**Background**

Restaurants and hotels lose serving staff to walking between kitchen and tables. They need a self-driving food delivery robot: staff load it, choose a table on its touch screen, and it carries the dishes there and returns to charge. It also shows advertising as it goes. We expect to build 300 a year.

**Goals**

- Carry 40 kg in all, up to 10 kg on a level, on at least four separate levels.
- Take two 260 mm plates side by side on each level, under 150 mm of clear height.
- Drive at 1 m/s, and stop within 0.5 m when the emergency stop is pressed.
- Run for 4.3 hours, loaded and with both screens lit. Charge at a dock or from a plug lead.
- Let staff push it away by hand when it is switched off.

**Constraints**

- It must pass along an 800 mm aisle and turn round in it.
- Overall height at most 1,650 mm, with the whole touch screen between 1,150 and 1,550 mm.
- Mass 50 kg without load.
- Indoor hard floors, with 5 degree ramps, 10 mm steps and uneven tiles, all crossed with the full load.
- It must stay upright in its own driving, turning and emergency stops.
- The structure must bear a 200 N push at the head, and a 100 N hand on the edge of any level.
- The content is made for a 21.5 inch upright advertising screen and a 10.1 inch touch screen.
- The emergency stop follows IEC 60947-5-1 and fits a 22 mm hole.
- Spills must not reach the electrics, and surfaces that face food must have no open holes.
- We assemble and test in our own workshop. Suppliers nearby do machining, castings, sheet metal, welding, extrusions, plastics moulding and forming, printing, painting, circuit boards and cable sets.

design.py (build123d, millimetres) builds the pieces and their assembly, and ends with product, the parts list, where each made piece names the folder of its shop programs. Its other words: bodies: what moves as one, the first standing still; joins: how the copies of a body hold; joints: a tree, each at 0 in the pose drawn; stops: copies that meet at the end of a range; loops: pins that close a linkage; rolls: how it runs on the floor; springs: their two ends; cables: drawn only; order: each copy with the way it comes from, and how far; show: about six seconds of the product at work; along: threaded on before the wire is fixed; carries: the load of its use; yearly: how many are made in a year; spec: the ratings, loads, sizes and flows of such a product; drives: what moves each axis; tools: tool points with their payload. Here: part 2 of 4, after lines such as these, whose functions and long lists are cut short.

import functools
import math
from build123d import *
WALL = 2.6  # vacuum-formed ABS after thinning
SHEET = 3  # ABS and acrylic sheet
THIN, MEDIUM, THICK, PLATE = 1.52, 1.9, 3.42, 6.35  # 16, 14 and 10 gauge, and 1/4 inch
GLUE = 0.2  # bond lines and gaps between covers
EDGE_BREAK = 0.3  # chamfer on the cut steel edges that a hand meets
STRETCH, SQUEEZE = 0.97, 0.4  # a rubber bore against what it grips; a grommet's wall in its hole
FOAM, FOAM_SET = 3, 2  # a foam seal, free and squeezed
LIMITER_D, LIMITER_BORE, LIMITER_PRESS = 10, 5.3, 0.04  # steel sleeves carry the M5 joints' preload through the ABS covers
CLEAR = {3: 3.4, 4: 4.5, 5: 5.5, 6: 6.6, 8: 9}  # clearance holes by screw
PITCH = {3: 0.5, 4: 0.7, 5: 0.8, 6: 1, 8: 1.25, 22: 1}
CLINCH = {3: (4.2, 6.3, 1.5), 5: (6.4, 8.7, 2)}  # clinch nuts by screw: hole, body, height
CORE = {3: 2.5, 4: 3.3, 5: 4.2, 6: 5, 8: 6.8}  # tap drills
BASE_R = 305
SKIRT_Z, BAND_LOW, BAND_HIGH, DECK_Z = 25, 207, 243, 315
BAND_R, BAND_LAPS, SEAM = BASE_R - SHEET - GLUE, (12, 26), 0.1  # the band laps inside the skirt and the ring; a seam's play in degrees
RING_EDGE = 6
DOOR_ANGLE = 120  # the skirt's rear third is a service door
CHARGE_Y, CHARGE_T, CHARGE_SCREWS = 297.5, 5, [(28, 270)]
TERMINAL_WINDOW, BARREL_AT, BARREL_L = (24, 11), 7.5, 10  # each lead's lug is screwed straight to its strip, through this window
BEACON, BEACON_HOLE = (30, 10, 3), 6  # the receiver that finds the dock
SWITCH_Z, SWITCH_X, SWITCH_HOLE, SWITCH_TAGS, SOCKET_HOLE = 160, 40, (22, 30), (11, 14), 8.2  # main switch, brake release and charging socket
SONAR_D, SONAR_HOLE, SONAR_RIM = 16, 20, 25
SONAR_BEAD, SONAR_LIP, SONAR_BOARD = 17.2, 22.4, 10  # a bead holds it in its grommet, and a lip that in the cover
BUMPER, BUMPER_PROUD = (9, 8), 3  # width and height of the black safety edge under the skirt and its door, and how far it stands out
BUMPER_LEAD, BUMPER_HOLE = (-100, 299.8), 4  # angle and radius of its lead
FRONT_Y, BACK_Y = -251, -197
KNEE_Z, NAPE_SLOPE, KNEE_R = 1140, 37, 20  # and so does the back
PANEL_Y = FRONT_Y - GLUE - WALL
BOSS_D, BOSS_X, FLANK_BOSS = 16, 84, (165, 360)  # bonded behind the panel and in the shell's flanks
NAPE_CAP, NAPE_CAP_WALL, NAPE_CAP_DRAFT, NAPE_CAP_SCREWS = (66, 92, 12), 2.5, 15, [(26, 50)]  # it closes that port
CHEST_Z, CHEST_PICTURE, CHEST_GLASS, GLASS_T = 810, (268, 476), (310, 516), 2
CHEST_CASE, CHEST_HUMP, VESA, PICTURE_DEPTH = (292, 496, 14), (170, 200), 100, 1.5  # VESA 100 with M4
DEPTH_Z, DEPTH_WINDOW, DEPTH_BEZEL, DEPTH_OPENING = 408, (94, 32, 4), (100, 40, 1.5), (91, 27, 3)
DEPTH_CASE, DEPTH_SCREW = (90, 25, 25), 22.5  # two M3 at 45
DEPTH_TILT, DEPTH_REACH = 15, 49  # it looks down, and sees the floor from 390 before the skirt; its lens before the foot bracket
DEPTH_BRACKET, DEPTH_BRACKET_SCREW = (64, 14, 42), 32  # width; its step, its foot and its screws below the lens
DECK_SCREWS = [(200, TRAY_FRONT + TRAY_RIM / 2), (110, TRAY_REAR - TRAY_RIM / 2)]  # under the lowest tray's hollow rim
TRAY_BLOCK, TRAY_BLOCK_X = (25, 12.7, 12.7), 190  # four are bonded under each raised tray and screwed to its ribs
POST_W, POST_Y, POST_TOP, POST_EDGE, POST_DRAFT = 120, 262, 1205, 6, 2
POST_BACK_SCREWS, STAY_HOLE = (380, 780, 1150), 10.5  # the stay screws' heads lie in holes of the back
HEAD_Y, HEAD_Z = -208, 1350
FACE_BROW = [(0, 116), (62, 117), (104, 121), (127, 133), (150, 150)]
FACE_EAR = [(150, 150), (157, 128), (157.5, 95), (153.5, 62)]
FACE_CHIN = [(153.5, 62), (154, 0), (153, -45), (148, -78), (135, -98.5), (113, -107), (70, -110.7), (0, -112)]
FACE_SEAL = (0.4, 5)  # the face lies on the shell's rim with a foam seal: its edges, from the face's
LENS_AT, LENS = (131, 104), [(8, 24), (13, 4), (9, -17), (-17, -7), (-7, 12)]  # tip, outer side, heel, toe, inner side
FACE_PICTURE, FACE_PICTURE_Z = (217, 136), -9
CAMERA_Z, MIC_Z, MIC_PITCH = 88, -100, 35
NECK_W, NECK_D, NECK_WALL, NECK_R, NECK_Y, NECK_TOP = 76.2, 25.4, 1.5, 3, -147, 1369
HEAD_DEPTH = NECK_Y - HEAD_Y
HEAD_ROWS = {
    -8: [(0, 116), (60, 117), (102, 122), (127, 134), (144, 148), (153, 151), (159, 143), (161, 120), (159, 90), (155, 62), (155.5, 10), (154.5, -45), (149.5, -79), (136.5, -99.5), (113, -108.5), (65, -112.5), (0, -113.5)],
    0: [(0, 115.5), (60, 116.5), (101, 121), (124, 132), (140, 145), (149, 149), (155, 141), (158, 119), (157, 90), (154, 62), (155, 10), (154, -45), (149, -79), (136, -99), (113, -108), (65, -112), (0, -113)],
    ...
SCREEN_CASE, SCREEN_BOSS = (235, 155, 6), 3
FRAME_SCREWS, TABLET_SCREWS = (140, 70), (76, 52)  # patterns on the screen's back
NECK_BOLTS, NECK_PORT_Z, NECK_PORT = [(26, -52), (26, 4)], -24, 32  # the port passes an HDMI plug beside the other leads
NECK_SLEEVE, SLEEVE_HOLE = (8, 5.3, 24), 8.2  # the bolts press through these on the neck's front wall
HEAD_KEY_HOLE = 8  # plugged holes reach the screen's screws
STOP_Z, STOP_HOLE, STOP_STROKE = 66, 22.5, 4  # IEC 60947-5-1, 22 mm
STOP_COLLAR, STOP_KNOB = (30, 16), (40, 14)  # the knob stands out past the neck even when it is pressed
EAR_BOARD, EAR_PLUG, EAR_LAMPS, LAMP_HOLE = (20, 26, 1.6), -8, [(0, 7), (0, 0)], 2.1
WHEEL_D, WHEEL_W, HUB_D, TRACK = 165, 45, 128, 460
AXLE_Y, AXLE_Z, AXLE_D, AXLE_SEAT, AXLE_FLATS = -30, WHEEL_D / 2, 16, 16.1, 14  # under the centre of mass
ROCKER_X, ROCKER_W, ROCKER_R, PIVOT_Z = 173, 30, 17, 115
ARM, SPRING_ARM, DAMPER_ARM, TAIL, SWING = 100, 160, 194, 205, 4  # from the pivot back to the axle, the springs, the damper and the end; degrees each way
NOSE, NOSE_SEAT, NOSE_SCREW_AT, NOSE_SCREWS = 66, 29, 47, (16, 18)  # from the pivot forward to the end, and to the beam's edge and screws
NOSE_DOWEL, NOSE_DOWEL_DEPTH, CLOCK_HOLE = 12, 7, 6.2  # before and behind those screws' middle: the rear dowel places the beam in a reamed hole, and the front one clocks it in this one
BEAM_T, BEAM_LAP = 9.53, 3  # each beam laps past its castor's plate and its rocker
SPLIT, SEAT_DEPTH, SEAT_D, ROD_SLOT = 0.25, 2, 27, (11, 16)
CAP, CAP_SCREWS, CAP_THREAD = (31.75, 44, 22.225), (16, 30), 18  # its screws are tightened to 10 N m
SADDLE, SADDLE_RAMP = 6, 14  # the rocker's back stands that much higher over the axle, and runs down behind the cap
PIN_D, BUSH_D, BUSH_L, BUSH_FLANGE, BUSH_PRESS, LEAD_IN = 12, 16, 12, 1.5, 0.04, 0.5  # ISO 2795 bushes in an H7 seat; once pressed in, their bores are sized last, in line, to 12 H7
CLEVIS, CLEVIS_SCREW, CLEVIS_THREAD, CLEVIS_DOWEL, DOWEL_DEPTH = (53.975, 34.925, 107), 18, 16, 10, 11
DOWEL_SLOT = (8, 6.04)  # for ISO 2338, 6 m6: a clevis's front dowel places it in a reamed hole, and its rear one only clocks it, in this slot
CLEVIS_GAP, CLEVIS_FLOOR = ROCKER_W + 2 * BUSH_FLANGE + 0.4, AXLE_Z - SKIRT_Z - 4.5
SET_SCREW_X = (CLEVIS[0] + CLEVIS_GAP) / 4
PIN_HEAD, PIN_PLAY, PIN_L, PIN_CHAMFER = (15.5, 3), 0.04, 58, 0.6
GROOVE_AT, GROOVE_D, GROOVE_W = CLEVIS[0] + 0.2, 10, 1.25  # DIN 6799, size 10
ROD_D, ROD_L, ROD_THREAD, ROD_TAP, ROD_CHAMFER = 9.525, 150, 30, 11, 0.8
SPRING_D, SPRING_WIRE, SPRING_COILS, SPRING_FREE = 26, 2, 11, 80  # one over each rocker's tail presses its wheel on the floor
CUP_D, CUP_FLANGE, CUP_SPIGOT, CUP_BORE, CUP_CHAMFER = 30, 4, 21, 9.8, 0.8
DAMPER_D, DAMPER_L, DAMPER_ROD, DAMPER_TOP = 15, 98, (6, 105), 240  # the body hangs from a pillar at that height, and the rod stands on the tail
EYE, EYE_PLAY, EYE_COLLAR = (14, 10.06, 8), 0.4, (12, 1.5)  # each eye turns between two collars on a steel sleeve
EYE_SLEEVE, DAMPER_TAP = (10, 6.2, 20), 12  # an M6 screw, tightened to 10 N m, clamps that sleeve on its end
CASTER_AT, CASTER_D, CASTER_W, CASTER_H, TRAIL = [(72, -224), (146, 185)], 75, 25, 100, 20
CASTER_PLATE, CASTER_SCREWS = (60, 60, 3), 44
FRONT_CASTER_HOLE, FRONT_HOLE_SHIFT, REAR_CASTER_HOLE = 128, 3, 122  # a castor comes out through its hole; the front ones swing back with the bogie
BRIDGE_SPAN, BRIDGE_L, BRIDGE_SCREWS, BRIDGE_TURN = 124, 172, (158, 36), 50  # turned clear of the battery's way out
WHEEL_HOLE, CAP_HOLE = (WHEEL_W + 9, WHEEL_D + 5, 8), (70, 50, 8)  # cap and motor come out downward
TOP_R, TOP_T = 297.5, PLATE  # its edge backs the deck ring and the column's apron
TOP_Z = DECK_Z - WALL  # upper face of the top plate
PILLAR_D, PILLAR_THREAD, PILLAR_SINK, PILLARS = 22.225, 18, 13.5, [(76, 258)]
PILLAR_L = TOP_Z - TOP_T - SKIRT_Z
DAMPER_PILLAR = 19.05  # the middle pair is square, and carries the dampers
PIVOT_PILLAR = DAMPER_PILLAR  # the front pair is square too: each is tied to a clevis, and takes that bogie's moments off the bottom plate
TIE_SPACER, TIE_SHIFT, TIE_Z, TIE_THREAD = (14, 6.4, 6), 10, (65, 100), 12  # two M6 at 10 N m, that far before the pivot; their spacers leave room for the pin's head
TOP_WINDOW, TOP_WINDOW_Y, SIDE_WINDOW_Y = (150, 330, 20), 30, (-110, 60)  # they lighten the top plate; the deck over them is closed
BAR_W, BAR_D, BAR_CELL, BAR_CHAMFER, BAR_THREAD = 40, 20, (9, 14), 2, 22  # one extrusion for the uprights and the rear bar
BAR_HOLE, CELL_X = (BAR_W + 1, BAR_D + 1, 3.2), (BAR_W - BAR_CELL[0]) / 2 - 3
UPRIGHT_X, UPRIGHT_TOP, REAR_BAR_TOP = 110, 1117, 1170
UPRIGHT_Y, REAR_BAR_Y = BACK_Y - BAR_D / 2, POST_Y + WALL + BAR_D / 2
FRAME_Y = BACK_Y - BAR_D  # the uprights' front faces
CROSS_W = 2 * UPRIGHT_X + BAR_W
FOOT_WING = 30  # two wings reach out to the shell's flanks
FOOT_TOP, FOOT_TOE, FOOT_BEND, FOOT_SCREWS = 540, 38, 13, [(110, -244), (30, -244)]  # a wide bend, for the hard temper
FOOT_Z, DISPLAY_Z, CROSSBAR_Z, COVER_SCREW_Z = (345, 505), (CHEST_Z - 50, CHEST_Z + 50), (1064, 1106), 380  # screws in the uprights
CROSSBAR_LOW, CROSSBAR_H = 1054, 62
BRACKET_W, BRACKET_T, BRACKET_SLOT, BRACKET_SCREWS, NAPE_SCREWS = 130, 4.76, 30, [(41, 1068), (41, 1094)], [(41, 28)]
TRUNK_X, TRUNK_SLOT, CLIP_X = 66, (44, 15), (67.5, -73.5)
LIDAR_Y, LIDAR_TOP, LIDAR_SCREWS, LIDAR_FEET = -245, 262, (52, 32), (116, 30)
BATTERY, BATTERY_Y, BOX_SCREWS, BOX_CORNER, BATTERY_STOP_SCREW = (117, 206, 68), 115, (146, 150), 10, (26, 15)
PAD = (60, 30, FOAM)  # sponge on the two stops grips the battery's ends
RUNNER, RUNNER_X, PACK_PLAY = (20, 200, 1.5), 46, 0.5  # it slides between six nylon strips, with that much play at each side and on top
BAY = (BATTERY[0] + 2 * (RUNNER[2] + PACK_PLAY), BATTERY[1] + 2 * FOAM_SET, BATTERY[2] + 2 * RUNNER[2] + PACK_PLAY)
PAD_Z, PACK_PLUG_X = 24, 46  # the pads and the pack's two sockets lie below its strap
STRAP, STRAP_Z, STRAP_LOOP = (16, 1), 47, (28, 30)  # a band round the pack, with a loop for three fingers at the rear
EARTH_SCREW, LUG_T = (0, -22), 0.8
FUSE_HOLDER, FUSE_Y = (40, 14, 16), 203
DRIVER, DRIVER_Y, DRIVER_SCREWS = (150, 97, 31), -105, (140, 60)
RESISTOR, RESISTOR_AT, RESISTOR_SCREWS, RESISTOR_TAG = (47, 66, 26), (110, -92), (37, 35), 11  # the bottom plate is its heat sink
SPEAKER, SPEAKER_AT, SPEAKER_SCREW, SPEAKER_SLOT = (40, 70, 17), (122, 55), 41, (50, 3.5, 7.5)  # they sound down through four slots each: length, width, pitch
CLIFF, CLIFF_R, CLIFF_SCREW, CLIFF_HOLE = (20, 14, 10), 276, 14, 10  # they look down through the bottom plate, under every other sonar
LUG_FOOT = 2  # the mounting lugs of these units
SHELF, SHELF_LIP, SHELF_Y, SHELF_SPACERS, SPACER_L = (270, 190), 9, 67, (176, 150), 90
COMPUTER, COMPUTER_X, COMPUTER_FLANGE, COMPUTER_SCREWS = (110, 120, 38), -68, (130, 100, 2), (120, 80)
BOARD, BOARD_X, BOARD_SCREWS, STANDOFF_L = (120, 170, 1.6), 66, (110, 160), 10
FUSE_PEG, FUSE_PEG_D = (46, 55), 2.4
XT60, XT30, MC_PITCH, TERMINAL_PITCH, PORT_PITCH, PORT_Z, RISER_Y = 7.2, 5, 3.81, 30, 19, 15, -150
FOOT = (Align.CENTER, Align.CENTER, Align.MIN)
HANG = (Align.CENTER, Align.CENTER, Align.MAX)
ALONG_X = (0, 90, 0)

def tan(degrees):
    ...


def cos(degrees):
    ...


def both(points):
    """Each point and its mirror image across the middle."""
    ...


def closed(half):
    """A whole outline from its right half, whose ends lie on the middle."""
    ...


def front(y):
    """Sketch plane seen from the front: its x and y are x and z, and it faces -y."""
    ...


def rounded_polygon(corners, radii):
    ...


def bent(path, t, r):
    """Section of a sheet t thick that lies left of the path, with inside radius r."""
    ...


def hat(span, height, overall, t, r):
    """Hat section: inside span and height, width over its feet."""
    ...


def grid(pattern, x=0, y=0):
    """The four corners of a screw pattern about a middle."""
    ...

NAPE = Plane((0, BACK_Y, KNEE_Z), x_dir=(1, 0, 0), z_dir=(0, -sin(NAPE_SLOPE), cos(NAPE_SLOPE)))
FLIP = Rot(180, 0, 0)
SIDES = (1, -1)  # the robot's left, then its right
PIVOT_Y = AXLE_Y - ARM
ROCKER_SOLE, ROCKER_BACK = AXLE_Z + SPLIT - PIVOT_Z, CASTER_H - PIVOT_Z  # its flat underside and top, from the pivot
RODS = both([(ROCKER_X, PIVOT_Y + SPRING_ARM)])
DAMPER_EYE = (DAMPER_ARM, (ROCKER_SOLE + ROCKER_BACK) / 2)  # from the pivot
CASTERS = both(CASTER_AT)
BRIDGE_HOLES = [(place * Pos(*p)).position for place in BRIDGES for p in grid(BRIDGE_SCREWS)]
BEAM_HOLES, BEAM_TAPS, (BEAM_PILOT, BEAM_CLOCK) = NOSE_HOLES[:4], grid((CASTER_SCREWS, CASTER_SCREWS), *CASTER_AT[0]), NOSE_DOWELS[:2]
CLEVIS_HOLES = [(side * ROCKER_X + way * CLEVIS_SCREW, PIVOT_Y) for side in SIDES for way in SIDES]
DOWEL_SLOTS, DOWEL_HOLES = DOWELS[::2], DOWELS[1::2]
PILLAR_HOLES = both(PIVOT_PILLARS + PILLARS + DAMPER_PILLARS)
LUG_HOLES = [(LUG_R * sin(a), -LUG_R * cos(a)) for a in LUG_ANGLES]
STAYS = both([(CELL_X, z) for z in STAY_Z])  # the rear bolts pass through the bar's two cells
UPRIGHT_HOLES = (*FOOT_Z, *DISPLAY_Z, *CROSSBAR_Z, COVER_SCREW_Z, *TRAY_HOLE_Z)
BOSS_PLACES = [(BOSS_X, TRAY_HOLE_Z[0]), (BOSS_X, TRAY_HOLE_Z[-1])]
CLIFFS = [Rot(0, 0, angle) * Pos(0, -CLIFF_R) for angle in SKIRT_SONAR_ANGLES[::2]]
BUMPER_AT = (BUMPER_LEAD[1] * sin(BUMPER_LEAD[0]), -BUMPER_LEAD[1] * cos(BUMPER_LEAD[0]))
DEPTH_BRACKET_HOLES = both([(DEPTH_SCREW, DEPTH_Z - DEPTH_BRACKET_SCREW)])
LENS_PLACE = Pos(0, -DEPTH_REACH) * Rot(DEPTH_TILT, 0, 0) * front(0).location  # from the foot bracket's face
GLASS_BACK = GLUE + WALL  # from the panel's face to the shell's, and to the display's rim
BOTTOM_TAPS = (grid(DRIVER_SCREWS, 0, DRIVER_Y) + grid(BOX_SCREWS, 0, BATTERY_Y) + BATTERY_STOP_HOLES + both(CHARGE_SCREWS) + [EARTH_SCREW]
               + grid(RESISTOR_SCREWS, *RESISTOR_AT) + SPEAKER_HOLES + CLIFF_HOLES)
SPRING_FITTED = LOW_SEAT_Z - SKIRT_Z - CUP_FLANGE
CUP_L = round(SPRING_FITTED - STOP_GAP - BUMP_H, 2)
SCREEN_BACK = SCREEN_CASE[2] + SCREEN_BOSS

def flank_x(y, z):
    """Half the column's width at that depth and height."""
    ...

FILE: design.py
def make_tray_block():
    """Hangs under a tray's floor, beside a rib"""
    with BuildPart() as block:
        Box(*TRAY_BLOCK, align=HANG)
        with Locations(front(0).location * Pos(0, -TRAY_BLOCK[2] / 2)):
            Hole(CLEAR[4] / 2)
    return block.part


def post_plan(inset, foot=0):
    """The post's outline, up from the deck."""
    r, shoulder = POST_W / 2 - inset, POST_TOP - DECK_Z - POST_W / 2
    with BuildSketch() as plan:
        with BuildLine():
            Polyline((-r, shoulder), (-r, foot), (r, foot), (r, shoulder))
            ThreePointArc((r, shoulder), (0, shoulder + r), (-r, shoulder))
        make_face()
    return plan.sketch


def post_body(inset, past=0):
    """Its z points to the front."""
    with BuildPart() as body:
        extrude(Plane.XY.offset(-past) * post_plan(inset - past * tan(POST_DRAFT), -30), BAR_D + WALL - GLUE - inset + past, taper=POST_DRAFT)
        fillet(body.edges().group_by(Axis.Z)[-1], POST_EDGE - inset)
    return body.part


def make_post_cover():
    with BuildPart() as cover:
        add(post_body(0))
        add(post_body(WALL, 1), mode=Mode.SUBTRACT)
        split(bisect_by=front(FOAM_SET), keep=Keep.BOTTOM)
        with Locations(*[(x, z - DECK_Z, BAR_D + WALL) for x, z in STAYS]):
            Hole(LIMITER_D / 2)
    return cover.part


def make_post_back():
    with BuildPart() as back:
        with BuildSketch():
            add(post_plan(0, FOAM_SET))
            with Locations(*[(0, z - DECK_Z) for z in POST_BACK_SCREWS]):
                Circle(CLEAR[5] / 2, mode=Mode.SUBTRACT)
            with Locations(*[(x, z - DECK_Z) for x, z in STAYS]):
                Circle(STAY_HOLE / 2, mode=Mode.SUBTRACT)
        extrude(amount=-SHEET)
    return back.part


def make_post_seal():
    """Stuck to the deck under the post's foot; it grips the rear bar"""
    with BuildPart() as seal:
        with BuildSketch():
            RectangleRounded(POST_W, BAR_D + 2 * WALL, 2)
            Rectangle(BAR_W - SQUEEZE, BAR_D - SQUEEZE, mode=Mode.SUBTRACT)
        extrude(amount=FOAM)
    return seal.part


def make_cover_seal():
    """Stuck to the deck's front edge, under the back cover's foot"""
    with BuildPart() as seal:
        Box(2 * round(flank_x(BACK_Y, DECK_Z)) - 2 * RING_EDGE, SHEET, FOAM, align=FOOT)
    return seal.part


# ---------------------------------------------------------------- Head: z points out of the face
@functools.cache
def head_body():
    sections = []
    for depth, half in HEAD_ROWS.items():
        points = [Vector(x, z, -depth) for x, z in closed(half)]
        sections.append(Wire([Edge.make_spline(points, periodic=True, parameters=list(range(len(points) + 1)))]))
    return Solid.make_loft(sections)


def make_head_shell():
    with BuildPart() as shell:
        add(head_body())
        offset(amount=-WALL, openings=shell.faces().sort_by(Axis.Z)[-1], kind=Kind.INTERSECTION)
        split(bisect_by=Plane.XY.offset(-FOAM_SET), keep=Keep.BOTTOM)
        with BuildSketch(Plane.XY.offset(-HEAD_DEPTH)):
            with Locations(*both(NECK_BOLTS)):
                Circle(LIMITER_D / 2)
            with Locations(*grid(FRAME_SCREWS, 0, FACE_PICTURE_Z)):
                Circle(HEAD_KEY_HOLE / 2)
            with Locations((0, NECK_PORT_Z)):
                Circle(NECK_PORT / 2)
            with Locations((0, STOP_Z)):
                Circle(STOP_HOLE / 2)
        extrude(amount=WALL, mode=Mode.SUBTRACT)
    return shell.part


def lens_plan():
    tip, outer, heel, toe, inner = LENS
    with BuildSketch() as plan:
        with BuildLine():
            ThreePointArc(tip, outer, heel)
            Line(heel, toe)
            ThreePointArc(toe, inner, tip)
        make_face()
        fillet(plan.vertices(), 2)
    return plan.sketch


def make_ear_lens():
    with BuildPart() as lens:
        with BuildSketch():
            add(lens_plan())
            offset(amount=-0.1)
        extrude(amount=SHEET / 2, both=True)
    return lens.part


def face_plan():
    with BuildSketch() as plan:
        with BuildLine():
            Spline(*FACE_BROW, tangents=((1, 0), (1, 0.7)))
            Spline(*FACE_EAR)
            Spline(*FACE_CHIN, tangents=((0, -1), (-1, 0)))
            mirror(about=Plane.YZ)
        make_face()
        fillet(plan.vertices().group_by(Axis.Y)[-1], 2)
    return plan.sketch


def make_face_seal():
    """Stuck behind the face's edge"""
    outer, inner = (offset(face_plan(), -inset) for inset in FACE_SEAL)
    with BuildPart() as seal:
        with BuildSketch():
            add(outer)
            add(inner, mode=Mode.SUBTRACT)
        extrude(amount=FOAM, dir=(0, 0, -1))
    return seal.part


def make_face_plate():
    with BuildPart() as plate:
        with BuildSketch():
            add(face_plan())
            with Locations(Pos(*LENS_AT), Rot(0, 180, 0) * Pos(*LENS_AT)):
                add(lens_plan(), mode=Mode.SUBTRACT)
            with Locations((0, FACE_PICTURE_Z)):
                Rectangle(FACE_PICTURE[0] + 0.6, FACE_PICTURE[1] + 0.6, mode=Mode.SUBTRACT)
            with Locations((0, CAMERA_Z)):
                Circle(6.2, mode=Mode.SUBTRACT)
            with Locations((0, MIC_Z)), GridLocations(MIC_PITCH, 0, 4, 1):
                Circle(1.5, mode=Mode.SUBTRACT)
        extrude(amount=SHEET, dir=(0, 0, 1))
    return plate.part


def make_ear_board():
    """Its lamps shine through it into the lens"""
    with BuildPart() as board:
        with BuildSketch():
            Rectangle(*EAR_BOARD[:2])
            with Locations(*EAR_LAMPS):
                Circle(LAMP_HOLE / 2, mode=Mode.SUBTRACT)
        extrude(amount=EAR_BOARD[2])
    return board.part


def make_head_frame():
    """A hat whose feet hold the screen and whose crown is bolted to the neck; z points to the rear"""
    height = HEAD_DEPTH - WALL - SCREEN_BACK - THIN
    with BuildPart() as frame:
        extrude(Plane.XZ * hat(104, height, 160, THIN, 1.6), 55, both=True)
        with Locations(*[(x, y, THIN) for x, y in grid(FRAME_SCREWS)]):
            Hole(CLEAR[3] / 2, THIN)
        with Locations(*[(x, z - FACE_PICTURE_Z, height + THIN) for x, z in both(NECK_BOLTS)]):
            Hole(CLINCH[5][0] / 2, THIN)
        with Locations((0, NECK_PORT_Z - FACE_PICTURE_Z, height + THIN)):
            Hole(NECK_PORT / 2, THIN)
    return frame.part


def make_neck():
    """A flat tube, mitred to stand on its bracket; its origin is the middle of its top."""
    top = Pos(0, NECK_Y + NECK_D / 2, NECK_TOP)
    with BuildPart() as neck:
        with BuildSketch():
            RectangleRounded(NECK_W, NECK_D, NECK_R)
            RectangleRounded(NECK_W - 2 * NECK_WALL, NECK_D - 2 * NECK_WALL, NECK_R - NECK_WALL, mode=Mode.SUBTRACT)
        extrude(amount=KNEE_Z - NECK_TOP)
        split(bisect_by=Plane(top.inverse() * NAPE.offset(BRACKET_T).location))
        with Locations(*[front(-NECK_D / 2).location * Pos(x, HEAD_Z + z - NECK_TOP) for x, z in both(NECK_BOLTS)]):
            Hole(CLEAR[5] / 2)
        with Locations(*[front(NECK_D / 2).location * Pos(x, HEAD_Z + z - NECK_TOP) for x, z in both(NECK_BOLTS)]):
            Hole(SLEEVE_HOLE / 2, 2 * NECK_WALL)
        with Locations(front(-NECK_D / 2).location * Pos(0, HEAD_Z + NECK_PORT_Z - NECK_TOP)):
            Hole(NECK_PORT / 2, 2 * NECK_WALL)
    return neck.part


def make_neck_bracket():
    """Runs from the crossbar up under the shoulder; the trunk lies in its slot"""
    y = FRAME_Y + BRACKET_T
    end, slot = ((NECK_Y + NECK_D + past - BACK_Y) / cos(NAPE_SLOPE) for past in (9, -2))
    path = [(y, CROSSBAR_LOW), (y, KNEE_Z + (y - BACK_Y) * tan(NAPE_SLOPE)), tuple(NAPE.from_local_coords((0, end)))[1:]]
    with BuildPart() as bracket:
        extrude(Plane.YZ * bent(path, BRACKET_T, 9), BRACKET_W / 2, both=True)
        with BuildSketch(NAPE):
            with Locations((0, slot - 60)):
                RectangleRounded(BRACKET_SLOT, 120, 4)
        extrude(amount=8, both=True, mode=Mode.SUBTRACT)
        with BuildSketch(front(y)):
            with Locations((0, UPRIGHT_TOP + 9)):
                RectangleRounded(BRACKET_SLOT, 40, 4)
            with Locations(*both(BRACKET_SCREWS)):
                Circle(CLEAR[5] / 2)
        extrude(amount=BRACKET_T, both=True, mode=Mode.SUBTRACT)
        with Locations(*[NAPE.location * Pos(x, s, BRACKET_T) for x, s in both(NAPE_SCREWS + NAPE_CAP_SCREWS)]):
            Hole(4 / 2, BRACKET_T)
    return bracket.part


# ---------------------------------------------------------------- Chassis
def bottom_plan():
    holes = [(3, BOTTOM_TAPS), (6, DOWEL_HOLES), (CLEAR[6], CLEVIS_HOLES + PILLAR_HOLES), (CLEAR[5], RODS + BRIDGE_HOLES), (CLEAR[4], grid(SHELF_SPACERS, 0, SHELF_Y) + LUG_HOLES),
             (FRONT_CASTER_HOLE, [(x, y + FRONT_HOLE_SHIFT) for x, y in CASTERS[:2]]), (REAR_CASTER_HOLE, CASTERS[2:]), (CLIFF_HOLE, CLIFFS), (BUMPER_HOLE, [BUMPER_AT])]
    with BuildSketch() as plan:
        Circle(BASE_R)
        with Locations(*both([(TRACK / 2, AXLE_Y)])):
            RectangleRounded(*WHEEL_HOLE, mode=Mode.SUBTRACT)
        with Locations(*both([(ROCKER_X + 10, AXLE_Y)])):
            RectangleRounded(*CAP_HOLE, mode=Mode.SUBTRACT)
        with Locations(*both([SPEAKER_AT])), GridLocations(SPEAKER_SLOT[2], 0, 4, 1):
            SlotOverall(*SPEAKER_SLOT[:2], rotation=90, mode=Mode.SUBTRACT)
        with Locations(*DOWEL_SLOTS):
            SlotOverall(*DOWEL_SLOT, rotation=90, mode=Mode.SUBTRACT)
        for d, places in holes:
            with Locations(*places):
                Circle(d / 2, mode=Mode.SUBTRACT)
    return plan.sketch


def bottom_openings(face):
    """The cut-outs that no screw, dowel or lead fills: for castors, wheels, speakers and cliff sensors."""
    return [wire for wire in face.inner_wires() if wire.length > math.pi * max(DOWEL_SLOT)]


def make_bottom_plate():
    """It lies under z = 0."""
    plan = bottom_plan()
    with BuildPart() as plate:
        extrude(plan, -THICK)
        chamfer([edge for face in plate.faces().filter_by(Axis.Z) for wire in (face.outer_wire(), *bottom_openings(face)) for edge in wire.edges()], EDGE_BREAK)
    return plate.part


def make_top_plate():
    holes = [(CLEAR[8], both([(UPRIGHT_X, UPRIGHT_Y)]) + [(0, REAR_BAR_Y)]), (5, both(FOOT_SCREWS)), (4, grid(LIDAR_FEET, 0, LIDAR_Y)), (3, both(DECK_SCREWS))]
    with BuildPart() as plate:
        with BuildSketch() as windows:
            Circle(TOP_R - 30)
            Rectangle(2 * 140, 2 * TOP_R, mode=Mode.SUBTRACT)
            with Locations((0, sum(SIDE_WINDOW_Y) / 2)):
                Rectangle(2 * TOP_R, SIDE_WINDOW_Y[1] - SIDE_WINDOW_Y[0], mode=Mode.INTERSECT)
            fillet(windows.vertices(), 15)
        with BuildSketch():
            Circle(TOP_R)
        extrude(amount=-TOP_T)
        extrude(windows.sketch, -TOP_T, mode=Mode.SUBTRACT)
        with BuildSketch():
            with Locations((0, TOP_WINDOW_Y)):
                RectangleRounded(*TOP_WINDOW)
            with Locations(*both([(TRUNK_X, UPRIGHT_Y)])):
                SlotOverall(*TRUNK_SLOT)
            for d, places in holes:
                with Locations(*places):
                    Circle(d / 2)
        extrude(amount=-TOP_T, mode=Mode.SUBTRACT)
        with Locations(*PILLAR_HOLES):
            CounterSinkHole(CLEAR[6] / 2, PILLAR_SINK / 2, counter_sink_angle=90)
    return plate.part

def make_pillar():
    with BuildPart() as pillar:
        Cylinder(PILLAR_D / 2, PILLAR_L, align=FOOT)
        with Locations(Pos(0, 0, PILLAR_L), FLIP):
            Hole(6 / 2, PILLAR_THREAD)
            Hole(CORE[6] / 2, PILLAR_THREAD + 3 * PITCH[6])
    return pillar.part


def make_damper_pillar():
    with BuildPart() as pillar:
        Box(DAMPER_PILLAR, DAMPER_PILLAR, PILLAR_L, align=FOOT)
        with Locations(Pos(0, 0, PILLAR_L), FLIP):
            Hole(6 / 2, PILLAR_THREAD)
            Hole(CORE[6] / 2, PILLAR_THREAD + 3 * PITCH[6])
        with Locations(Pos(0, 0, DAMPER_TOP - SKIRT_Z) * Rot(*ALONG_X)):
            Hole(6 / 2)
    return pillar.part


def make_pivot_pillar():
    with BuildPart() as pillar:
        Box(PIVOT_PILLAR, PIVOT_PILLAR, PILLAR_L, align=FOOT)
        with Locations(Pos(0, 0, PILLAR_L), FLIP):
            Hole(6 / 2, PILLAR_THREAD)
            Hole(CORE[6] / 2, PILLAR_THREAD + 3 * PITCH[6])
        with Locations(*[Pos(0, 0, z - SKIRT_Z) * Rot(*ALONG_X) for z in TIE_Z]):
            Hole(CLEAR[6] / 2)
    return pillar.part


def make_caster_bridge():
    height = CASTER_H - SKIRT_Z
    with BuildPart() as bridge:
        extrude(Plane.XZ * hat(BRIDGE_SPAN, height, BRIDGE_L, THICK, 3.5), CASTER_PLATE[1] / 2 + 2, both=True)
        for d, pattern in ((CLEAR[5], BRIDGE_SCREWS), (CLINCH[5][0], (CASTER_SCREWS, CASTER_SCREWS))):
            with Locations(*grid(pattern)):
                Hole(d / 2)
    return bridge.part


def make_caster_beam():
    """It reaches in from one rocker's nose to that side's front castor. It is drawn for the left, about the base's axis; turned over, it serves the right."""
    (x, y), half, edge = CASTER_AT[0], CASTER_PLATE[0] / 2 + BEAM_LAP, ROCKER_W / 2 + BEAM_LAP
    seat, nose = PIVOT_Y - NOSE_SEAT, PIVOT_Y - NOSE
    corners = [(x + half, y - half), (ROCKER_X + edge, nose), (ROCKER_X + edge, seat), (ROCKER_X - edge, seat), (x + half, y + half), (x - half, y + half), (x - half, y - half)]
    with BuildPart() as beam:
        with BuildSketch():
            add(rounded_polygon(corners, [20, 10, 5, 10, 30, 9, 9]))
            for d, places in ((CLEAR[6], BEAM_HOLES), (5, BEAM_TAPS), (6, [BEAM_PILOT]), (CLOCK_HOLE, [BEAM_CLOCK])):
                with Locations(*places):
                    Circle(d / 2, mode=Mode.SUBTRACT)
        extrude(amount=BEAM_T)
    return beam.part


def rocker_plan():
    end, top = ARM + CAP[1] / 2, ROCKER_BACK + SADDLE
    saddle = [(end + SADDLE_RAMP, ROCKER_BACK), (end, top), (43, top)]
    corners = [(-NOSE, ROCKER_SOLE), (TAIL, ROCKER_SOLE), (TAIL, ROCKER_BACK), *saddle, (12, ROCKER_R), (-14, ROCKER_R), (-20, ROCKER_BACK), (-NOSE, ROCKER_BACK)]
    return rounded_polygon(corners, [3, 3, 3, 12, 12, 30, 20, 13, 10, 3])


def make_rocker():
    """Its origin is the pivot. The axle's flats are clamped under it, spring and damper act on its tail, and its castor beam is dowelled and screwed on its nose."""
    with BuildPart() as rocker:
        with BuildSketch(Plane.YZ):
            add(rocker_plan())
            Circle(BUSH_D / 2, mode=Mode.SUBTRACT)
        extrude(amount=ROCKER_W / 2, both=True)
        chamfer(rocker.edges().filter_by(GeomType.CIRCLE).filter_by(lambda e: abs(e.radius - BUSH_D / 2) < 0.01), LEAD_IN)
        with Locations((0, ARM, AXLE_Z - PIVOT_Z)):
            Box(ROCKER_W, AXLE_SEAT, AXLE_FLATS, mode=Mode.SUBTRACT)
        with Locations(*[(x, y, ROCKER_BACK) for x, y in grid(NOSE_SCREWS, 0, -NOSE_SCREW_AT)]):
            Hole(6 / 2, ROCKER_BACK - ROCKER_SOLE)
        with Locations(*[(0, way * NOSE_DOWEL - NOSE_SCREW_AT, ROCKER_BACK) for way in SIDES]):  # reamed for ISO 2338, 6 m6
            Hole(6 / 2)
        with Locations(*from_below(grid(CAP_SCREWS, 0, ARM), ROCKER_SOLE)):
            Hole(6 / 2, CAP_THREAD)
            Hole(CORE[6] / 2)
        with Locations((0, SPRING_ARM, ROCKER_BACK), (0, SPRING_ARM, ROCKER_SOLE)):
            Hole(SEAT_D / 2, SEAT_DEPTH)
        with BuildSketch():
            with Locations((0, SPRING_ARM)):
                SlotOverall(ROD_SLOT[1], ROD_SLOT[0], rotation=90)
        extrude(amount=ROCKER_SOLE, mode=Mode.SUBTRACT)
        with Locations(*[Pos(way * ROCKER_W / 2, *DAMPER_EYE) * Rot(*ALONG_X) for way in SIDES]):  # tapped from both sides, to serve left or right
            Hole(6 / 2, DAMPER_TAP)
            Hole(CORE[6] / 2, ROCKER_W)
    return rocker.part


def make_axle_cap():
    """Its origin is the axle's centre."""
    with BuildPart() as cap:
        with Locations((0, 0, -SPLIT)):
            Box(*CAP, align=HANG)
        Box(CAP[0], AXLE_SEAT, AXLE_FLATS, mode=Mode.SUBTRACT)
        with Locations(*grid(CAP_SCREWS)):
            Hole(CLEAR[6] / 2)
    return cap.part


def make_clevis():
    pivot = PIVOT_Z - SKIRT_Z
    with BuildPart() as clevis:
        Box(*CLEVIS, align=FOOT)
        with Locations((0, 0, CLEVIS_FLOOR)):
            Box(CLEVIS_GAP, CLEVIS[1], CLEVIS[2], align=FOOT, mode=Mode.SUBTRACT)
        with Locations((0, 0, pivot)):
            Cylinder(PIN_D / 2, CLEVIS[0], rotation=ALONG_X, mode=Mode.SUBTRACT)
        chamfer(clevis.edges().filter_by(GeomType.CIRCLE).group_by(Axis.X)[0], LEAD_IN)  # where the pin enters
        with Locations((SET_SCREW_X, 0, CLEVIS[2])):
            Hole(5 / 2, CLEVIS[2] - pivot)
        with Locations(*[Pos(way * CLEVIS_SCREW, 0) * FLIP for way in SIDES]):
            Hole(6 / 2, CLEVIS_THREAD)
            Hole(CORE[6] / 2, CLEVIS_THREAD + 3 * PITCH[6])
        with Locations(*[Pos(0, way * CLEVIS_DOWEL) * FLIP for way in SIDES]):
            Hole(6 / 2, DOWEL_DEPTH)
        with Locations(*[Pos(-CLEVIS[0] / 2, way * TIE_SHIFT, z - SKIRT_Z) * Rot(*ALONG_X) for way in SIDES for z in TIE_Z]):  # two rows, to serve left or right
            Hole(6 / 2, TIE_THREAD)
            Hole(CORE[6] / 2, TIE_THREAD + 3 * PITCH[6])
    return clevis.part


def make_pivot_pin():
    """Its head bears at z = 0."""
    with BuildPart() as pin:
        Cylinder(PIN_HEAD[0] / 2, PIN_HEAD[1], align=HANG)
        Cylinder((PIN_D - PIN_PLAY) / 2, PIN_L, align=FOOT)
        chamfer(pin.edges().group_by(Axis.Z)[0] + pin.edges().group_by(Axis.Z)[-1], PIN_CHAMFER)
        with BuildSketch(Plane.XY.offset(GROOVE_AT)):
            Circle(PIN_D)
            Circle(GROOVE_D / 2, mode=Mode.SUBTRACT)
        extrude(amount=GROOVE_W, mode=Mode.SUBTRACT)
    return pin.part


def make_guide_rod():
    with BuildPart() as rod:
        Cylinder(ROD_D / 2, ROD_L - ROD_THREAD, align=FOOT)
        Cylinder(8 / 2, ROD_L, align=FOOT)
        chamfer(rod.edges().group_by(Axis.Z)[-1], ROD_CHAMFER)
        with Locations(FLIP):
            Hole(5 / 2, ROD_TAP)
            Hole(CORE[5] / 2, ROD_TAP + 3 * PITCH[5])
    return rod.part


def make_spring_cup():
    """The spring bears under its flange at z = 0; its spigot guides the spring and backs the bump stop. A second one stands on its flange under the rocker, and backs the droop stop."""
    with BuildPart() as cup:
        Cylinder(CUP_D / 2, CUP_FLANGE, align=FOOT)
        Cylinder(CUP_SPIGOT / 2, CUP_L, align=HANG)
        chamfer(cup.edges().group_by(Axis.Z)[0] + cup.edges().group_by(Axis.Z)[-1], CUP_CHAMFER)
        Hole(CUP_BORE / 2)
    return cup.part


def tube(outside, bore, length):
    with BuildPart() as part:
        Cylinder(outside / 2, length, align=FOOT)
        Hole(bore / 2)
    return part.part


def make_spring():
    return tube(SPRING_D, SPRING_D - 2 * SPRING_WIRE, SPRING_FITTED)


def make_battery_box():
    with BuildPart() as box:
        extrude(Plane.XZ * hat(BAY[0], BAY[2], BOX_SCREWS[0] + 16, THIN, 1.6), BAY[1] / 2 - 2, both=True)
        chamfer(box.edges().filter_by(Axis.Z).filter_by(lambda edge: edge.length < 2 * THIN and edge.center().Z < THIN), BOX_CORNER)
        with Locations(*grid(BOX_SCREWS)):
            Hole(CLEAR[3] / 2)
        with BuildSketch(Plane.XY.offset(BAY[2])):
            with GridLocations(0, 42, 1, 4):
                SlotOverall(80, 18)
        extrude(amount=THIN, mode=Mode.SUBTRACT)
    return box.part


def make_battery_stop():
    """It carries a sponge pad. With the rear one and the charging bracket off, the battery slides out through the service door on a pull of 8 N."""
    with BuildPart() as stop:
        extrude(Plane.YZ * bent([(0, 45), (0, 0), (24, 0)], THIN, 1.6), 36, both=True)
        with Locations(*both([BATTERY_STOP_SCREW])):
            Hole(CLEAR[3] / 2)
    return stop.part


def make_electronics_shelf():
    half = SHELF[1] / 2
    with BuildPart() as shelf:
        extrude(Plane.YZ * bent([(-half, -SHELF_LIP), (-half, 0), (half, 0), (half, -SHELF_LIP)], THIN, 1.6), SHELF[0] / 2, both=True)
        for d, places in ((CLEAR[4], grid(SHELF_SPACERS)), (CLINCH[3][0], grid(COMPUTER_SCREWS, COMPUTER_X) + grid(BOARD_SCREWS, BOARD_X))):
            with Locations(*places):
                Hole(d / 2)
    return shelf.part


def make_power_board():
    with BuildPart() as board:
        with BuildSketch():
            Rectangle(*BOARD[:2])
            with Locations(*grid(BOARD_SCREWS)):
                Circle(3.2 / 2, mode=Mode.SUBTRACT)
            with Locations(FUSE_PEG):
                Circle(FUSE_PEG_D / 2, mode=Mode.SUBTRACT)
        extrude(amount=BOARD[2])
    return board.part


def make_lidar_bracket():
    """A hat that hangs under the top plate; its z points down."""
    with BuildPart() as bracket:
        extrude(Plane.XZ * hat(84, TOP_Z - TOP_T - LIDAR_TOP - MEDIUM, LIDAR_FEET[0] + 16, MEDIUM, 2), 26, both=True)
        for d, places in ((CLEAR[4], grid(LIDAR_FEET)), (CLEAR[3], grid(LIDAR_SCREWS))):
            with Locations(*places):
                Hole(d / 2)
    return bracket.part


# ---------------------------------------------------------------- Column frame
def bar_section():
    with BuildSketch() as section:
        Rectangle(BAR_W, BAR_D)
        chamfer(section.vertices(), BAR_CHAMFER)
        with Locations(*both([(CELL_X, 0)])):
            Rectangle(*BAR_CELL, mode=Mode.SUBTRACT)
    return section.sketch


def bar(top, holes, bolts=()):
    """A length of the extrusion, tapped M8 in its foot and M5 through its middle rib, and drilled through its cells for bolts."""
    with BuildPart() as part:
        extrude(bar_section(), top - TOP_Z)
        with Locations(FLIP):
            Hole(8 / 2, BAR_THREAD)
            Hole(CORE[8] / 2, BAR_THREAD + 3 * PITCH[8])
        with Locations(*[front(0).location * Pos(0, z - TOP_Z) for z in holes]):
            Hole(5 / 2)
        for x, z in bolts:
            with Locations(front(0).location * Pos(x, z - TOP_Z)):
                Hole(CLEAR[5] / 2)
    return part.part


def make_upright():
    return bar(UPRIGHT_TOP, UPRIGHT_HOLES)


def make_rear_bar():
    return bar(REAR_BAR_TOP, POST_BACK_SCREWS, STAYS)


def make_foot_bracket():
    """Braces the uprights on the top plate, and carries the depth camera and the front cover's foot; its origin is its heel."""
    holes = [(CLEAR[5], [(UPRIGHT_X, z) for z in FOOT_Z]), (CLEAR[4], [BOSS_PLACES[0], FLANK_BOSS]), (3, DEPTH_BRACKET_HOLES[:1])]
    with BuildPart() as bracket:
        extrude(Plane.YZ * bent([(-FOOT_TOE, 0), (0, 0), (0, FOOT_TOP - TOP_Z)], THICK, FOOT_BEND), CROSS_W / 2, both=True)
        with BuildSketch(Plane.XZ):
            with Locations((0, FLANK_BOSS[1] - TOP_Z)):
                SlotOverall(2 * FLANK_BOSS[0] + FOOT_WING, FOOT_WING)
        extrude(amount=THICK)
        with BuildSketch(Plane.XZ):
            for d, places in holes:
                with Locations(*[(x, z - TOP_Z) for x, z in both(places)]):
                    Circle(d / 2)
            with Locations(*both([(TRUNK_X, 112)])):
                RectangleRounded(36, 140, 12)
        extrude(amount=THICK, mode=Mode.SUBTRACT)
        with Locations(*[(x, y - FRAME_Y) for x, y in both(FOOT_SCREWS)]):
            Hole(CLEAR[5] / 2)
    return bracket.part


def make_camera_bracket():
    """A step whose upper leg leans forward and carries the depth camera; its origin is on the foot bracket, level with the lens."""
    width, step, foot = DEPTH_BRACKET
    back = LENS_PLACE * Pos(0, 0, -DEPTH_CASE[2] - MEDIUM)
    _, y, z = back.position
    path = [(0, -foot), (0, -step), (y + (z + step) * tan(DEPTH_TILT), -step), tuple((back * Pos(0, 10)).position)[1:]]
    with BuildPart() as bracket:
        extrude(Plane.YZ * bent(path, MEDIUM, 2), width / 2, both=True)
        with Locations(*[back * Pos(x, 0) for x, _ in DEPTH_BRACKET_HOLES], *from_front([(x, z - DEPTH_Z) for x, z in DEPTH_BRACKET_HOLES], 0)):
            Hole(CLEAR[3] / 2, MEDIUM)
    return bracket.part


def make_display_plate():
    """The display is screwed to its front, and the trunk is tied to its back."""
    with BuildPart() as plate:
        with BuildSketch():
            RectangleRounded(CROSS_W, VESA + 30, 6)
            with Locations(*both([(TRUNK_X, 0)])):
                RectangleRounded(44, VESA - 36, 12, mode=Mode.SUBTRACT)
            with Locations(*grid((VESA, VESA))):
                Circle(CLEAR[4] / 2, mode=Mode.SUBTRACT)
            with Locations(*both([(UPRIGHT_X, z - CHEST_Z) for z in DISPLAY_Z])):
                Circle(CLEAR[5] / 2, mode=Mode.SUBTRACT)
        extrude(amount=THICK)
    return plate.part


def make_crossbar():
    with BuildPart() as crossbar:
        with BuildSketch():
            RectangleRounded(CROSS_W, CROSSBAR_H, 6, align=(Align.CENTER, Align.MIN))
            for d, places in ((CLEAR[5], [(UPRIGHT_X, z) for z in CROSSBAR_Z]), (CLEAR[4], BOSS_PLACES[1:]), (5, BRACKET_SCREWS)):
                with Locations(*[(x, z - CROSSBAR_LOW) for x, z in both(places)]):
                    Circle(d / 2, mode=Mode.SUBTRACT)
        extrude(amount=PLATE)
    return crossbar.part


# ---------------------------------------------------------------- Bought units
def make_motor_stator():
    """Axle and wound core of the hub motor; x points outward from the wheel's middle"""
    shoulder = ROCKER_X + CAP[0] / 2 - TRACK / 2
    with BuildPart() as stator:
        with BuildSketch(Plane.YZ.offset(shoulder)):
            Circle(AXLE_D / 2)
            Rectangle(AXLE_D, AXLE_FLATS, mode=Mode.INTERSECT)
        extrude(amount=-CAP[0] - 3)
        chamfer(stator.edges().group_by(Axis.X)[0], 0.8)
        with BuildSketch(Plane.YZ.offset(shoulder)):
            Circle(10)
        extrude(amount=WHEEL_W / 2 - 5 - shoulder)
        with BuildSketch(Plane.YZ):
            Circle(HUB_D / 2 - 9)
            with PolarLocations(HUB_D / 2 - 17, 27):
                Rectangle(18, 4, mode=Mode.SUBTRACT)
        extrude(amount=11, both=True)
    return stator.part


def make_motor_rotor():
    """Magnet drum with its two side covers, which hold the sealed bearings"""
    r, w = HUB_D / 2, WHEEL_W / 2
    with BuildPart() as rotor:
        with BuildSketch():
            Polygon((-w, 10.05), (-w + 10, 10.05), (-w + 10, 22), (-w + 6, 22), (-w + 6, r - 8), (w - 6, r - 8), (w - 6, 22), (w - 10, 22), (w - 10, 10.05), (w - 4, 10.05),
                    (w - 4, 0), (w, 0), (w, 24), (w - 2.5, 34), (w - 2.5, r), (-w + 2.5, r), (-w + 2.5, 34), (-w, 24), align=None)
        revolve(axis=Axis.X)
        with BuildSketch(Plane.YZ.offset(w - 2.5), Plane.YZ.offset(0.5 - w)):
            with PolarLocations(r - 5, 6):
                Circle(2.8)
        extrude(amount=2)
    return rotor.part


def make_tyre():
    """Solid rubber; the motor comes with it vulcanised on"""
    with BuildPart() as tyre:
        with BuildSketch() as section:
            with Locations((0, WHEEL_D / 2)):
                Rectangle(WHEEL_W - 6, (WHEEL_D - HUB_D) / 2, align=(Align.CENTER, Align.MAX))
            fillet(section.vertices().group_by(Axis.Y)[-1], 7)
            with Locations(*both([(6, WHEEL_D / 2)])):
                Rectangle(2.5, 4, mode=Mode.SUBTRACT)
        revolve(axis=Axis.X)
    return tyre.part


def make_bush():
    """Flanged bronze bush; its flange lies above z = 0"""
    with BuildPart() as bush:
        Cylinder(11, BUSH_FLANGE, align=FOOT)
        Cylinder((BUSH_D + BUSH_PRESS) / 2, BUSH_L, align=HANG)
        chamfer(bush.edges().group_by(Axis.Z)[0], 0.5)
        Hole(PIN_D / 2)
    return bush.part


def damper_eye():
    """A ring whose axis lies along x."""
    outside, bore, width = EYE
    with BuildPart() as eye:
        Cylinder(outside / 2, width, rotation=ALONG_X)
        Cylinder(bore / 2, width, rotation=ALONG_X, mode=Mode.SUBTRACT)
    return eye.part


def make_damper_sleeve():
    """The damper comes with one in each eye; its end bears at z = 0"""
    outside, bore, length = EYE_SLEEVE
    with BuildPart() as sleeve:
        Cylinder(outside / 2, length, align=FOOT)
        with Locations(*[(0, 0, (length + way * (EYE[2] + EYE_PLAY + EYE_COLLAR[1])) / 2) for way in SIDES]):
            Cylinder(EYE_COLLAR[0] / 2, EYE_COLLAR[1])
        Hole(bore / 2)
    return sleeve.part


def make_damper_body():
    """It hangs from its eye"""
    with BuildPart() as body:
        add(damper_eye())
        with Locations((0, 0, -5.5)):
            Cylinder(3.5, 6, align=HANG)
        with Locations(Pos(0, 0, -DAMPER_L) * FLIP):
            Cylinder(DAMPER_D / 2, DAMPER_L - 11, align=HANG)
            Hole(DAMPER_ROD[0] / 2 + 0.05, DAMPER_L - 20)
    return body.part


def make_damper_rod():
    """It stands on its eye"""
    with BuildPart() as rod:
        add(damper_eye())
        with Locations((0, 0, 5.5)):
            Cylinder(DAMPER_ROD[0] / 2, DAMPER_ROD[1] - 5.5, align=FOOT)
    return rod.part


def make_caster_plate():
    with BuildPart() as plate:
        with BuildSketch():
            RectangleRounded(*CASTER_PLATE[:2], 6)
            with Locations(*grid((CASTER_SCREWS, CASTER_SCREWS))):
                Circle(CLEAR[5] / 2, mode=Mode.SUBTRACT)
        extrude(amount=-CASTER_PLATE[2])
        Cylinder(22, 11, align=HANG)
        Cylinder(6, 18, align=HANG)
        with Locations((0, 0, -16.1)):
            Cylinder(10, 2.5, align=HANG)
    return plate.part


def make_caster_fork():
    """Its origin is on the floor, under the swivel."""
    top, half = CASTER_H - 11.05, CASTER_W / 2 + 0.5
    with BuildPart() as fork:
        with BuildSketch(Plane.YZ.offset(half), Plane.YZ.offset(-half - 3)):
            add(rounded_polygon([(-15, top - 2), (15, top - 2), (TRAIL + 14, CASTER_D / 2 - 9), (TRAIL - 10, CASTER_D / 2 - 9)], [0, 0, 7, 7]))
        extrude(amount=3, dir=(1, 0, 0))
        with Locations((0, 0, top)):
            Cylinder(22, 5, align=HANG)
            Hole(6.05, 5)
        with Locations((0, TRAIL, CASTER_D / 2)):
            Cylinder(4, 2 * half + 10, rotation=ALONG_X)
    return fork.part


def make_caster_wheel():
    with BuildPart() as wheel:
        Cylinder(CASTER_D / 2, CASTER_W, rotation=ALONG_X)
        fillet(wheel.edges().filter_by(GeomType.CIRCLE), 5)
        Cylinder(4.05, CASTER_W, rotation=ALONG_X, mode=Mode.SUBTRACT)
    return wheel.part


def make_battery():
    with BuildPart() as battery:
        Box(*BATTERY, align=FOOT)
        fillet(battery.edges(), 4)
        with Locations((PACK_PLUG_X, BATTERY[1] / 2, PAD_Z)):  # its XT60 socket
            Box(16, 12, 8.2)
        with Locations((-PACK_PLUG_X, BATTERY[1] / 2, PAD_Z)):  # and its data socket
            Box(10, 12, 6)
    return battery.part


def make_battery_strap():
    width, length = BATTERY[0] / 2, BATTERY[1] / 2
    corners = [(width, -length), (width, length), (STRAP_LOOP[0], length + STRAP_LOOP[1])]
    inside = rounded_polygon(corners + [(-x, y) for x, y in corners[::-1]], [4, 4, 12, 12, 4, 4])
    with BuildPart() as strap:
        with BuildSketch():
            add(inside)
            offset(amount=STRAP[1])
            add(inside, mode=Mode.SUBTRACT)
        extrude(amount=STRAP[0])
    return strap.part


def make_fuse_holder():
    with BuildPart() as holder:
        Box(*FUSE_HOLDER, align=FOOT)
        Box(26, 11, 28, align=FOOT)
        fillet(holder.edges().group_by(Axis.Z)[-1], 2)
    return holder.part


def make_cable_clip():
    """A pad with a tie drawn round two cables of the trunk."""
    rise = UPRIGHT_Y - FRAME_Y
    with BuildPart() as clip:
        Box(20, 20, 2, align=FOOT)
        Box(8, 8, rise - 3, align=FOOT)
        with BuildSketch(Plane.XZ):
            with Locations((0, rise)):
                SlotOverall(15, 7)
                SlotOverall(13, 5, mode=Mode.SUBTRACT)
        extrude(amount=2, both=True)
    return clip.part


def make_battery_pad():
    with BuildPart() as pad:
        Box(*PAD, align=FOOT)
    return pad.part


def make_battery_runner():
    with BuildPart() as runner:
        Box(*RUNNER, align=FOOT)
        chamfer(runner.edges().group_by(Axis.Z)[-1], 1)
    return runner.part


def make_brake_resistor():
    """A finned aluminium case on its foot, with a tag at each end."""
    width, length, height = RESISTOR
    with BuildPart() as resistor:
        Box(width, length, LUG_FOOT, align=FOOT)
        Box(width - 20, length, height, align=FOOT)
        with Locations((0, 0, height)), GridLocations(5, 0, 5, 1):
            Box(2, length, 3, align=HANG, mode=Mode.SUBTRACT)
        with Locations((0, 0, height / 2)):
            Cylinder(2, length + 2 * RESISTOR_TAG, rotation=(90, 0, 0))
        with Locations(*grid(RESISTOR_SCREWS)):
            Hole(CLEAR[3] / 2)
    return resistor.part


def make_cliff_sensor():
    """Its lens looks down through the bottom plate."""
    with BuildPart() as sensor:
        Box(*CLIFF, align=FOOT)
        with BuildSketch():
            SlotOverall(2 * CLIFF_SCREW + 8, 8)
            with Locations(*both([(CLIFF_SCREW, 0)])):
                Circle(CLEAR[3] / 2, mode=Mode.SUBTRACT)
        extrude(amount=LUG_FOOT)
        Cylinder(CLIFF_HOLE / 2 - 0.5, THICK - 1, align=HANG)
    return sensor.part


def make_bumper():
    """A rubber contact strip, stuck right round the bottom plate's rim, whose ends meet under the door's edge; z = 0 is the plate's top."""
    width, height = BUMPER
    with BuildPart() as bumper:
        with BuildSketch(Plane.YZ.rotated((0, 0, -DOOR_ANGLE))) as section:
            with Locations((-BASE_R - BUMPER_PROUD, 0)):
                Rectangle(width, height, align=(Align.MIN, Align.MAX))
            fillet(section.vertices().group_by(Axis.X)[0], 2)
            with Locations((-BASE_R, 0)):
                Rectangle(width, THICK, align=(Align.MIN, Align.MAX), mode=Mode.SUBTRACT)
        revolve(axis=Axis.Z, revolution_arc=360 - 2 * SEAM)
    return bumper.part


def make_earth_lug():
    with BuildPart() as lug:
        Cylinder(4, LUG_T, align=FOOT)
        Box(4, 7, LUG_T, align=(Align.CENTER, Align.MAX, Align.MIN))
        with Locations((0, -9, 2)):
            Cylinder(2, 7, rotation=(90, 0, 0))
        Hole(3.2 / 2)
    return lug.part


def make_strip_lug():
    """A ring terminal whose barrel stands at a right angle."""
    with BuildPart() as lug:
        Cylinder(4, LUG_T, align=FOOT)
        Box(BARREL_AT, 4, LUG_T, align=(Align.MIN, Align.CENTER, Align.MIN))
        Hole(3.2 / 2)
        with Locations((BARREL_AT, 0)):
            Cylinder(2.1, BARREL_L, align=FOOT)
    return lug.part


def make_dock_receiver():
    with BuildPart() as receiver:
        with BuildSketch():
            SlotOverall(*BEACON[:2])
        extrude(amount=BEACON[2])
        Cylinder(BEACON_HOLE / 2 - GLUE, CHARGE_T, align=HANG)
    return receiver.part


def make_servo_driver():
    """Finned case on a mounting flange, with its terminals toward the battery."""
    width, depth, height = DRIVER
    with BuildPart() as driver:
        Box(width, depth, 3, align=FOOT)
        Box(width - 22, depth - 14, height, align=FOOT)
        with Locations((0, 0, height)), GridLocations(10, 0, 11, 1):
            Box(5, depth, 6, align=HANG, mode=Mode.SUBTRACT)
        with Locations((0, depth / 2 - 4, 3)), GridLocations(TERMINAL_PITCH, 0, 4, 1):
            Box(24, 8, 16, align=FOOT)
        with Locations(*grid(DRIVER_SCREWS)):
            Hole(CLEAR[3] / 2)
    return driver.part


def make_computer():
    """Fanless case on a mounting flange, with sockets at both ends."""
    width, depth, height = COMPUTER
    with BuildPart() as computer:
        Box(*COMPUTER, align=FOOT)
        fillet(computer.edges().filter_by(Axis.Y), 3)
        with Locations((0, 0, height)), GridLocations(8, 0, 12, 1):
            Box(4, depth, 7, align=HANG, mode=Mode.SUBTRACT)
        with Locations(*[(0, way * depth / 2, PORT_Z) for way in SIDES]), GridLocations(PORT_PITCH, 0, 5, 1):
            Box(14, 4, 9, mode=Mode.SUBTRACT)
        Box(*COMPUTER_FLANGE, align=FOOT)
        with Locations(*grid(COMPUTER_SCREWS)):
            Hole(CLEAR[3] / 2)
    return computer.part


def make_lidar():
    """It hangs from z = 0, and scans level with the middle of the band."""
    with BuildPart() as lidar:
        with BuildSketch():
            RectangleRounded(70, 70, 10)
        extrude(amount=-22)
        with BuildSketch(Plane.XY.offset(-22)):
            Circle(32)
        extrude(amount=-30, taper=5)
        fillet(lidar.edges().group_by(Axis.Z)[0], 4)
        with Locations(*grid(LIDAR_SCREWS)):
            Hole(3 / 2, 8)
    return lidar.part


def make_depth_camera():
    """Its back is z = 0."""
    with BuildPart() as camera:
        with BuildSketch():
            RectangleRounded(*DEPTH_CASE[:2], 4)
        extrude(amount=DEPTH_CASE[2])
        for x, d in ((-28, 6), (-12, 10), (10, 11), (28, 6)):
            with Locations((x, 0, DEPTH_CASE[2])):
                Hole(d / 2, 1.5)
        with Locations(*[Pos(*p) * FLIP for p in both([(DEPTH_SCREW, 0)])]):
            Hole(3 / 2, 6)
    return camera.part


def make_sonar(pitch):
    """A sender and a receiver on one board; z = 0 is the cover's face."""
    with BuildPart() as sonar:
        with Locations(*both([(pitch / 2, 0, 2)])):
            Cylinder(SONAR_D / 2, SONAR_BOARD + 2, align=HANG)
            Cylinder(SONAR_BEAD / 2, 0.5, align=HANG)
            Hole(4.5, 2)
        with Locations((0, 0, -SONAR_BOARD)):
            Box(pitch + 20, 20, 1.6, align=HANG)
            Box(20, 8, 8, align=HANG)
    return sonar.part


def make_sonar_sleeve(pitch, radius=None):
    """A rubber spectacle grommet, for a flat cover or a round one of that radius."""
    with BuildPart() as sleeve:
        with BuildSketch(Plane.XY.offset(1.5)):
            with Locations(*both([(pitch / 2, 0)])):
                Circle(SONAR_RIM / 2)
            Rectangle(pitch, 8)
        extrude(amount=-3 if radius else -1.5)
        if radius:
            with Locations((0, 0, -radius)):
                Cylinder(radius, 40, rotation=(90, 0, 0), mode=Mode.SUBTRACT)
        with Locations(*both([(pitch / 2, 0, -SHEET - 1.1 if radius else -WALL - GLUE)])):
            Cone(SONAR_HOLE / 2, SONAR_LIP / 2, 3, align=HANG)
        with Locations(*both([(pitch / 2, 0, 1)])):
            Cylinder(SONAR_HOLE / 2 + SQUEEZE, SONAR_BOARD + 1, align=HANG)
            Hole(STRETCH * SONAR_D / 2)
    return sleeve.part


def make_chest_display():
    """Open-frame monitor with its video board under the hump; z = 0 is the panel's face, and the picture lies behind the monitor's rim."""
    depth = FRAME_Y - THICK - PANEL_Y
    with BuildPart() as display:
        with Locations((0, 0, -GLASS_BACK)):
            Box(*CHEST_CASE, align=HANG)
            Box(*CHEST_HUMP, depth - GLASS_BACK, align=HANG)
            Box(*CHEST_PICTURE, PICTURE_DEPTH, align=HANG, mode=Mode.SUBTRACT)
        with Locations(*[Pos(x, y, -depth) * FLIP for x, y in grid((VESA, VESA))]):
            Hole(4 / 2, 9)
    return display.part


def make_speaker():
    """It lies on its face, on two lugs."""
    with BuildPart() as speaker:
        with BuildSketch():
            RectangleRounded(*SPEAKER[:2], 5)
        extrude(amount=SPEAKER[2])
        with BuildSketch():
            SlotOverall(2 * SPEAKER_SCREW + 10, 10, rotation=90)
            with GridLocations(0, 2 * SPEAKER_SCREW, 1, 2):
                Circle(CLEAR[3] / 2, mode=Mode.SUBTRACT)
        extrude(amount=LUG_FOOT)
        with BuildSketch():
            SlotOverall(56, 30, rotation=90)
        extrude(amount=4, taper=45, mode=Mode.SUBTRACT)
    return speaker.part


def make_head_screen():
    bosses = grid(FRAME_SCREWS) + grid(TABLET_SCREWS)
    with BuildPart() as screen:
        Box(*FACE_PICTURE, SHEET, align=FOOT)
        Box(*SCREEN_CASE, align=HANG)
        with Locations(*[Pos(x, y, -SCREEN_BACK) * FLIP for x, y in bosses]):
            Cylinder(3.5, SCREEN_BOSS, align=HANG)
            Hole(3 / 2, 6)
    return screen.part


def make_tablet_board():
    """Bought computer board with its shield can and sockets"""
    with BuildPart() as board:
        Box(TABLET_SCREWS[0] + 10, TABLET_SCREWS[1] + 10, 1.6, align=FOOT)
        Box(44, 36, 7, align=FOOT)
        with Locations((0, 26), (0, -26)):
            Box(58, 8, 8, align=FOOT)
        with Locations(*grid(TABLET_SCREWS)):
            Hole(3.2 / 2)
    return board.part

def make_head_camera():
    with BuildPart() as camera:
        Box(30, 24, 6, align=HANG)
        Cylinder(6, SHEET, align=FOOT)
        with Locations((0, 0, SHEET)):
            Hole(2.5, 1)
    return camera.part


def make_microphone_strip():
    with BuildPart() as strip:
        Box(3 * MIC_PITCH + 14, 10, 3, align=HANG)
        with GridLocations(MIC_PITCH, 0, 4, 1):
            Hole(1, 1.5)
    return strip.part


def make_stop_body():
    """22 mm latching stop switch; the panel's face is z = 0"""
    with BuildPart() as body:
        Cylinder(STOP_COLLAR[0] / 2, STOP_COLLAR[1], align=FOOT)
        Cylinder(11, 14, align=HANG)
        Cylinder(9.5, 30, align=HANG)
        with Locations((0, 0, STOP_COLLAR[1])):
            Hole(8.05, 6 + STOP_STROKE)
    return body.part


def make_stop_knob():
    with BuildPart() as knob:
        with Locations((0, 0, STOP_COLLAR[1] + STOP_STROKE)):
            Cylinder(STOP_KNOB[0] / 2, STOP_KNOB[1], align=FOOT)
            fillet(knob.edges().group_by(Axis.Z)[-1], 8)
            Cylinder(8, 5 + STOP_STROKE, align=HANG)
    return knob.part


def make_rocker_switch(poles):
    with BuildPart() as switch:
        Box(SWITCH_HOLE[0] + 3, SWITCH_HOLE[1] + 3, 2, align=FOOT)
        Box(SWITCH_HOLE[0] - 0.3, SWITCH_HOLE[1] - 0.1, 20, align=HANG)
        with Locations(Pos(0, 0, 2) * Rot(10, 0, 0)):
            Box(SWITCH_HOLE[0] - 4, SWITCH_HOLE[1] - 6, 5)
        with BuildSketch(Plane.YZ):  # the two barbs that snap behind the well's floor
            with Locations((0, -SHEET - 0.3)):
                Polygon(*both([(SWITCH_HOLE[1] / 2 + 0.6, 0)]), *both([(SWITCH_HOLE[1] / 2 - 0.05, -6)])[::-1], align=None)
        extrude(amount=4, both=True)
        with Locations((0, 0, -20)), GridLocations(*SWITCH_TAGS, poles, 2):
            Box(6.3, 0.8, 8, align=HANG)
    return switch.part


def make_charging_socket():
    with BuildPart() as socket:
        Cylinder(5, 2, align=FOOT)
        Cylinder(4, 8, align=HANG)
        Cylinder(3.25, 13, align=HANG)
        with Locations((0, 0, 2)):
            Hole(5.6 / 2, 10)
    return socket.part


def make_neck_plug():
    with BuildPart() as plug:
        with BuildSketch():
            RectangleRounded(NECK_W, NECK_D, NECK_R)
        extrude(amount=4)
        fillet(plug.edges().group_by(Axis.Z)[-1], 2)
        with BuildSketch():
            RectangleRounded(NECK_W - 2 * NECK_WALL, NECK_D - 2 * NECK_WALL, 2)
            RectangleRounded(NECK_W - 7, NECK_D - 7, 1, mode=Mode.SUBTRACT)
        extrude(amount=-9)
    return plug.part


def make_grommet(length, width, depth):
    """A flanged liner for a hole or slot of that size."""
    with BuildPart() as grommet:
        for grow, amount, mode in ((4, 1.5, Mode.ADD), (2 * SQUEEZE, -depth, Mode.ADD), (-3, 2, Mode.SUBTRACT), (-3, -depth, Mode.SUBTRACT)):
            with BuildSketch():
                SlotOverall(length + grow, width + grow) if length > width else Circle((width + grow) / 2)
            extrude(amount=amount, mode=mode)
    return grommet.part
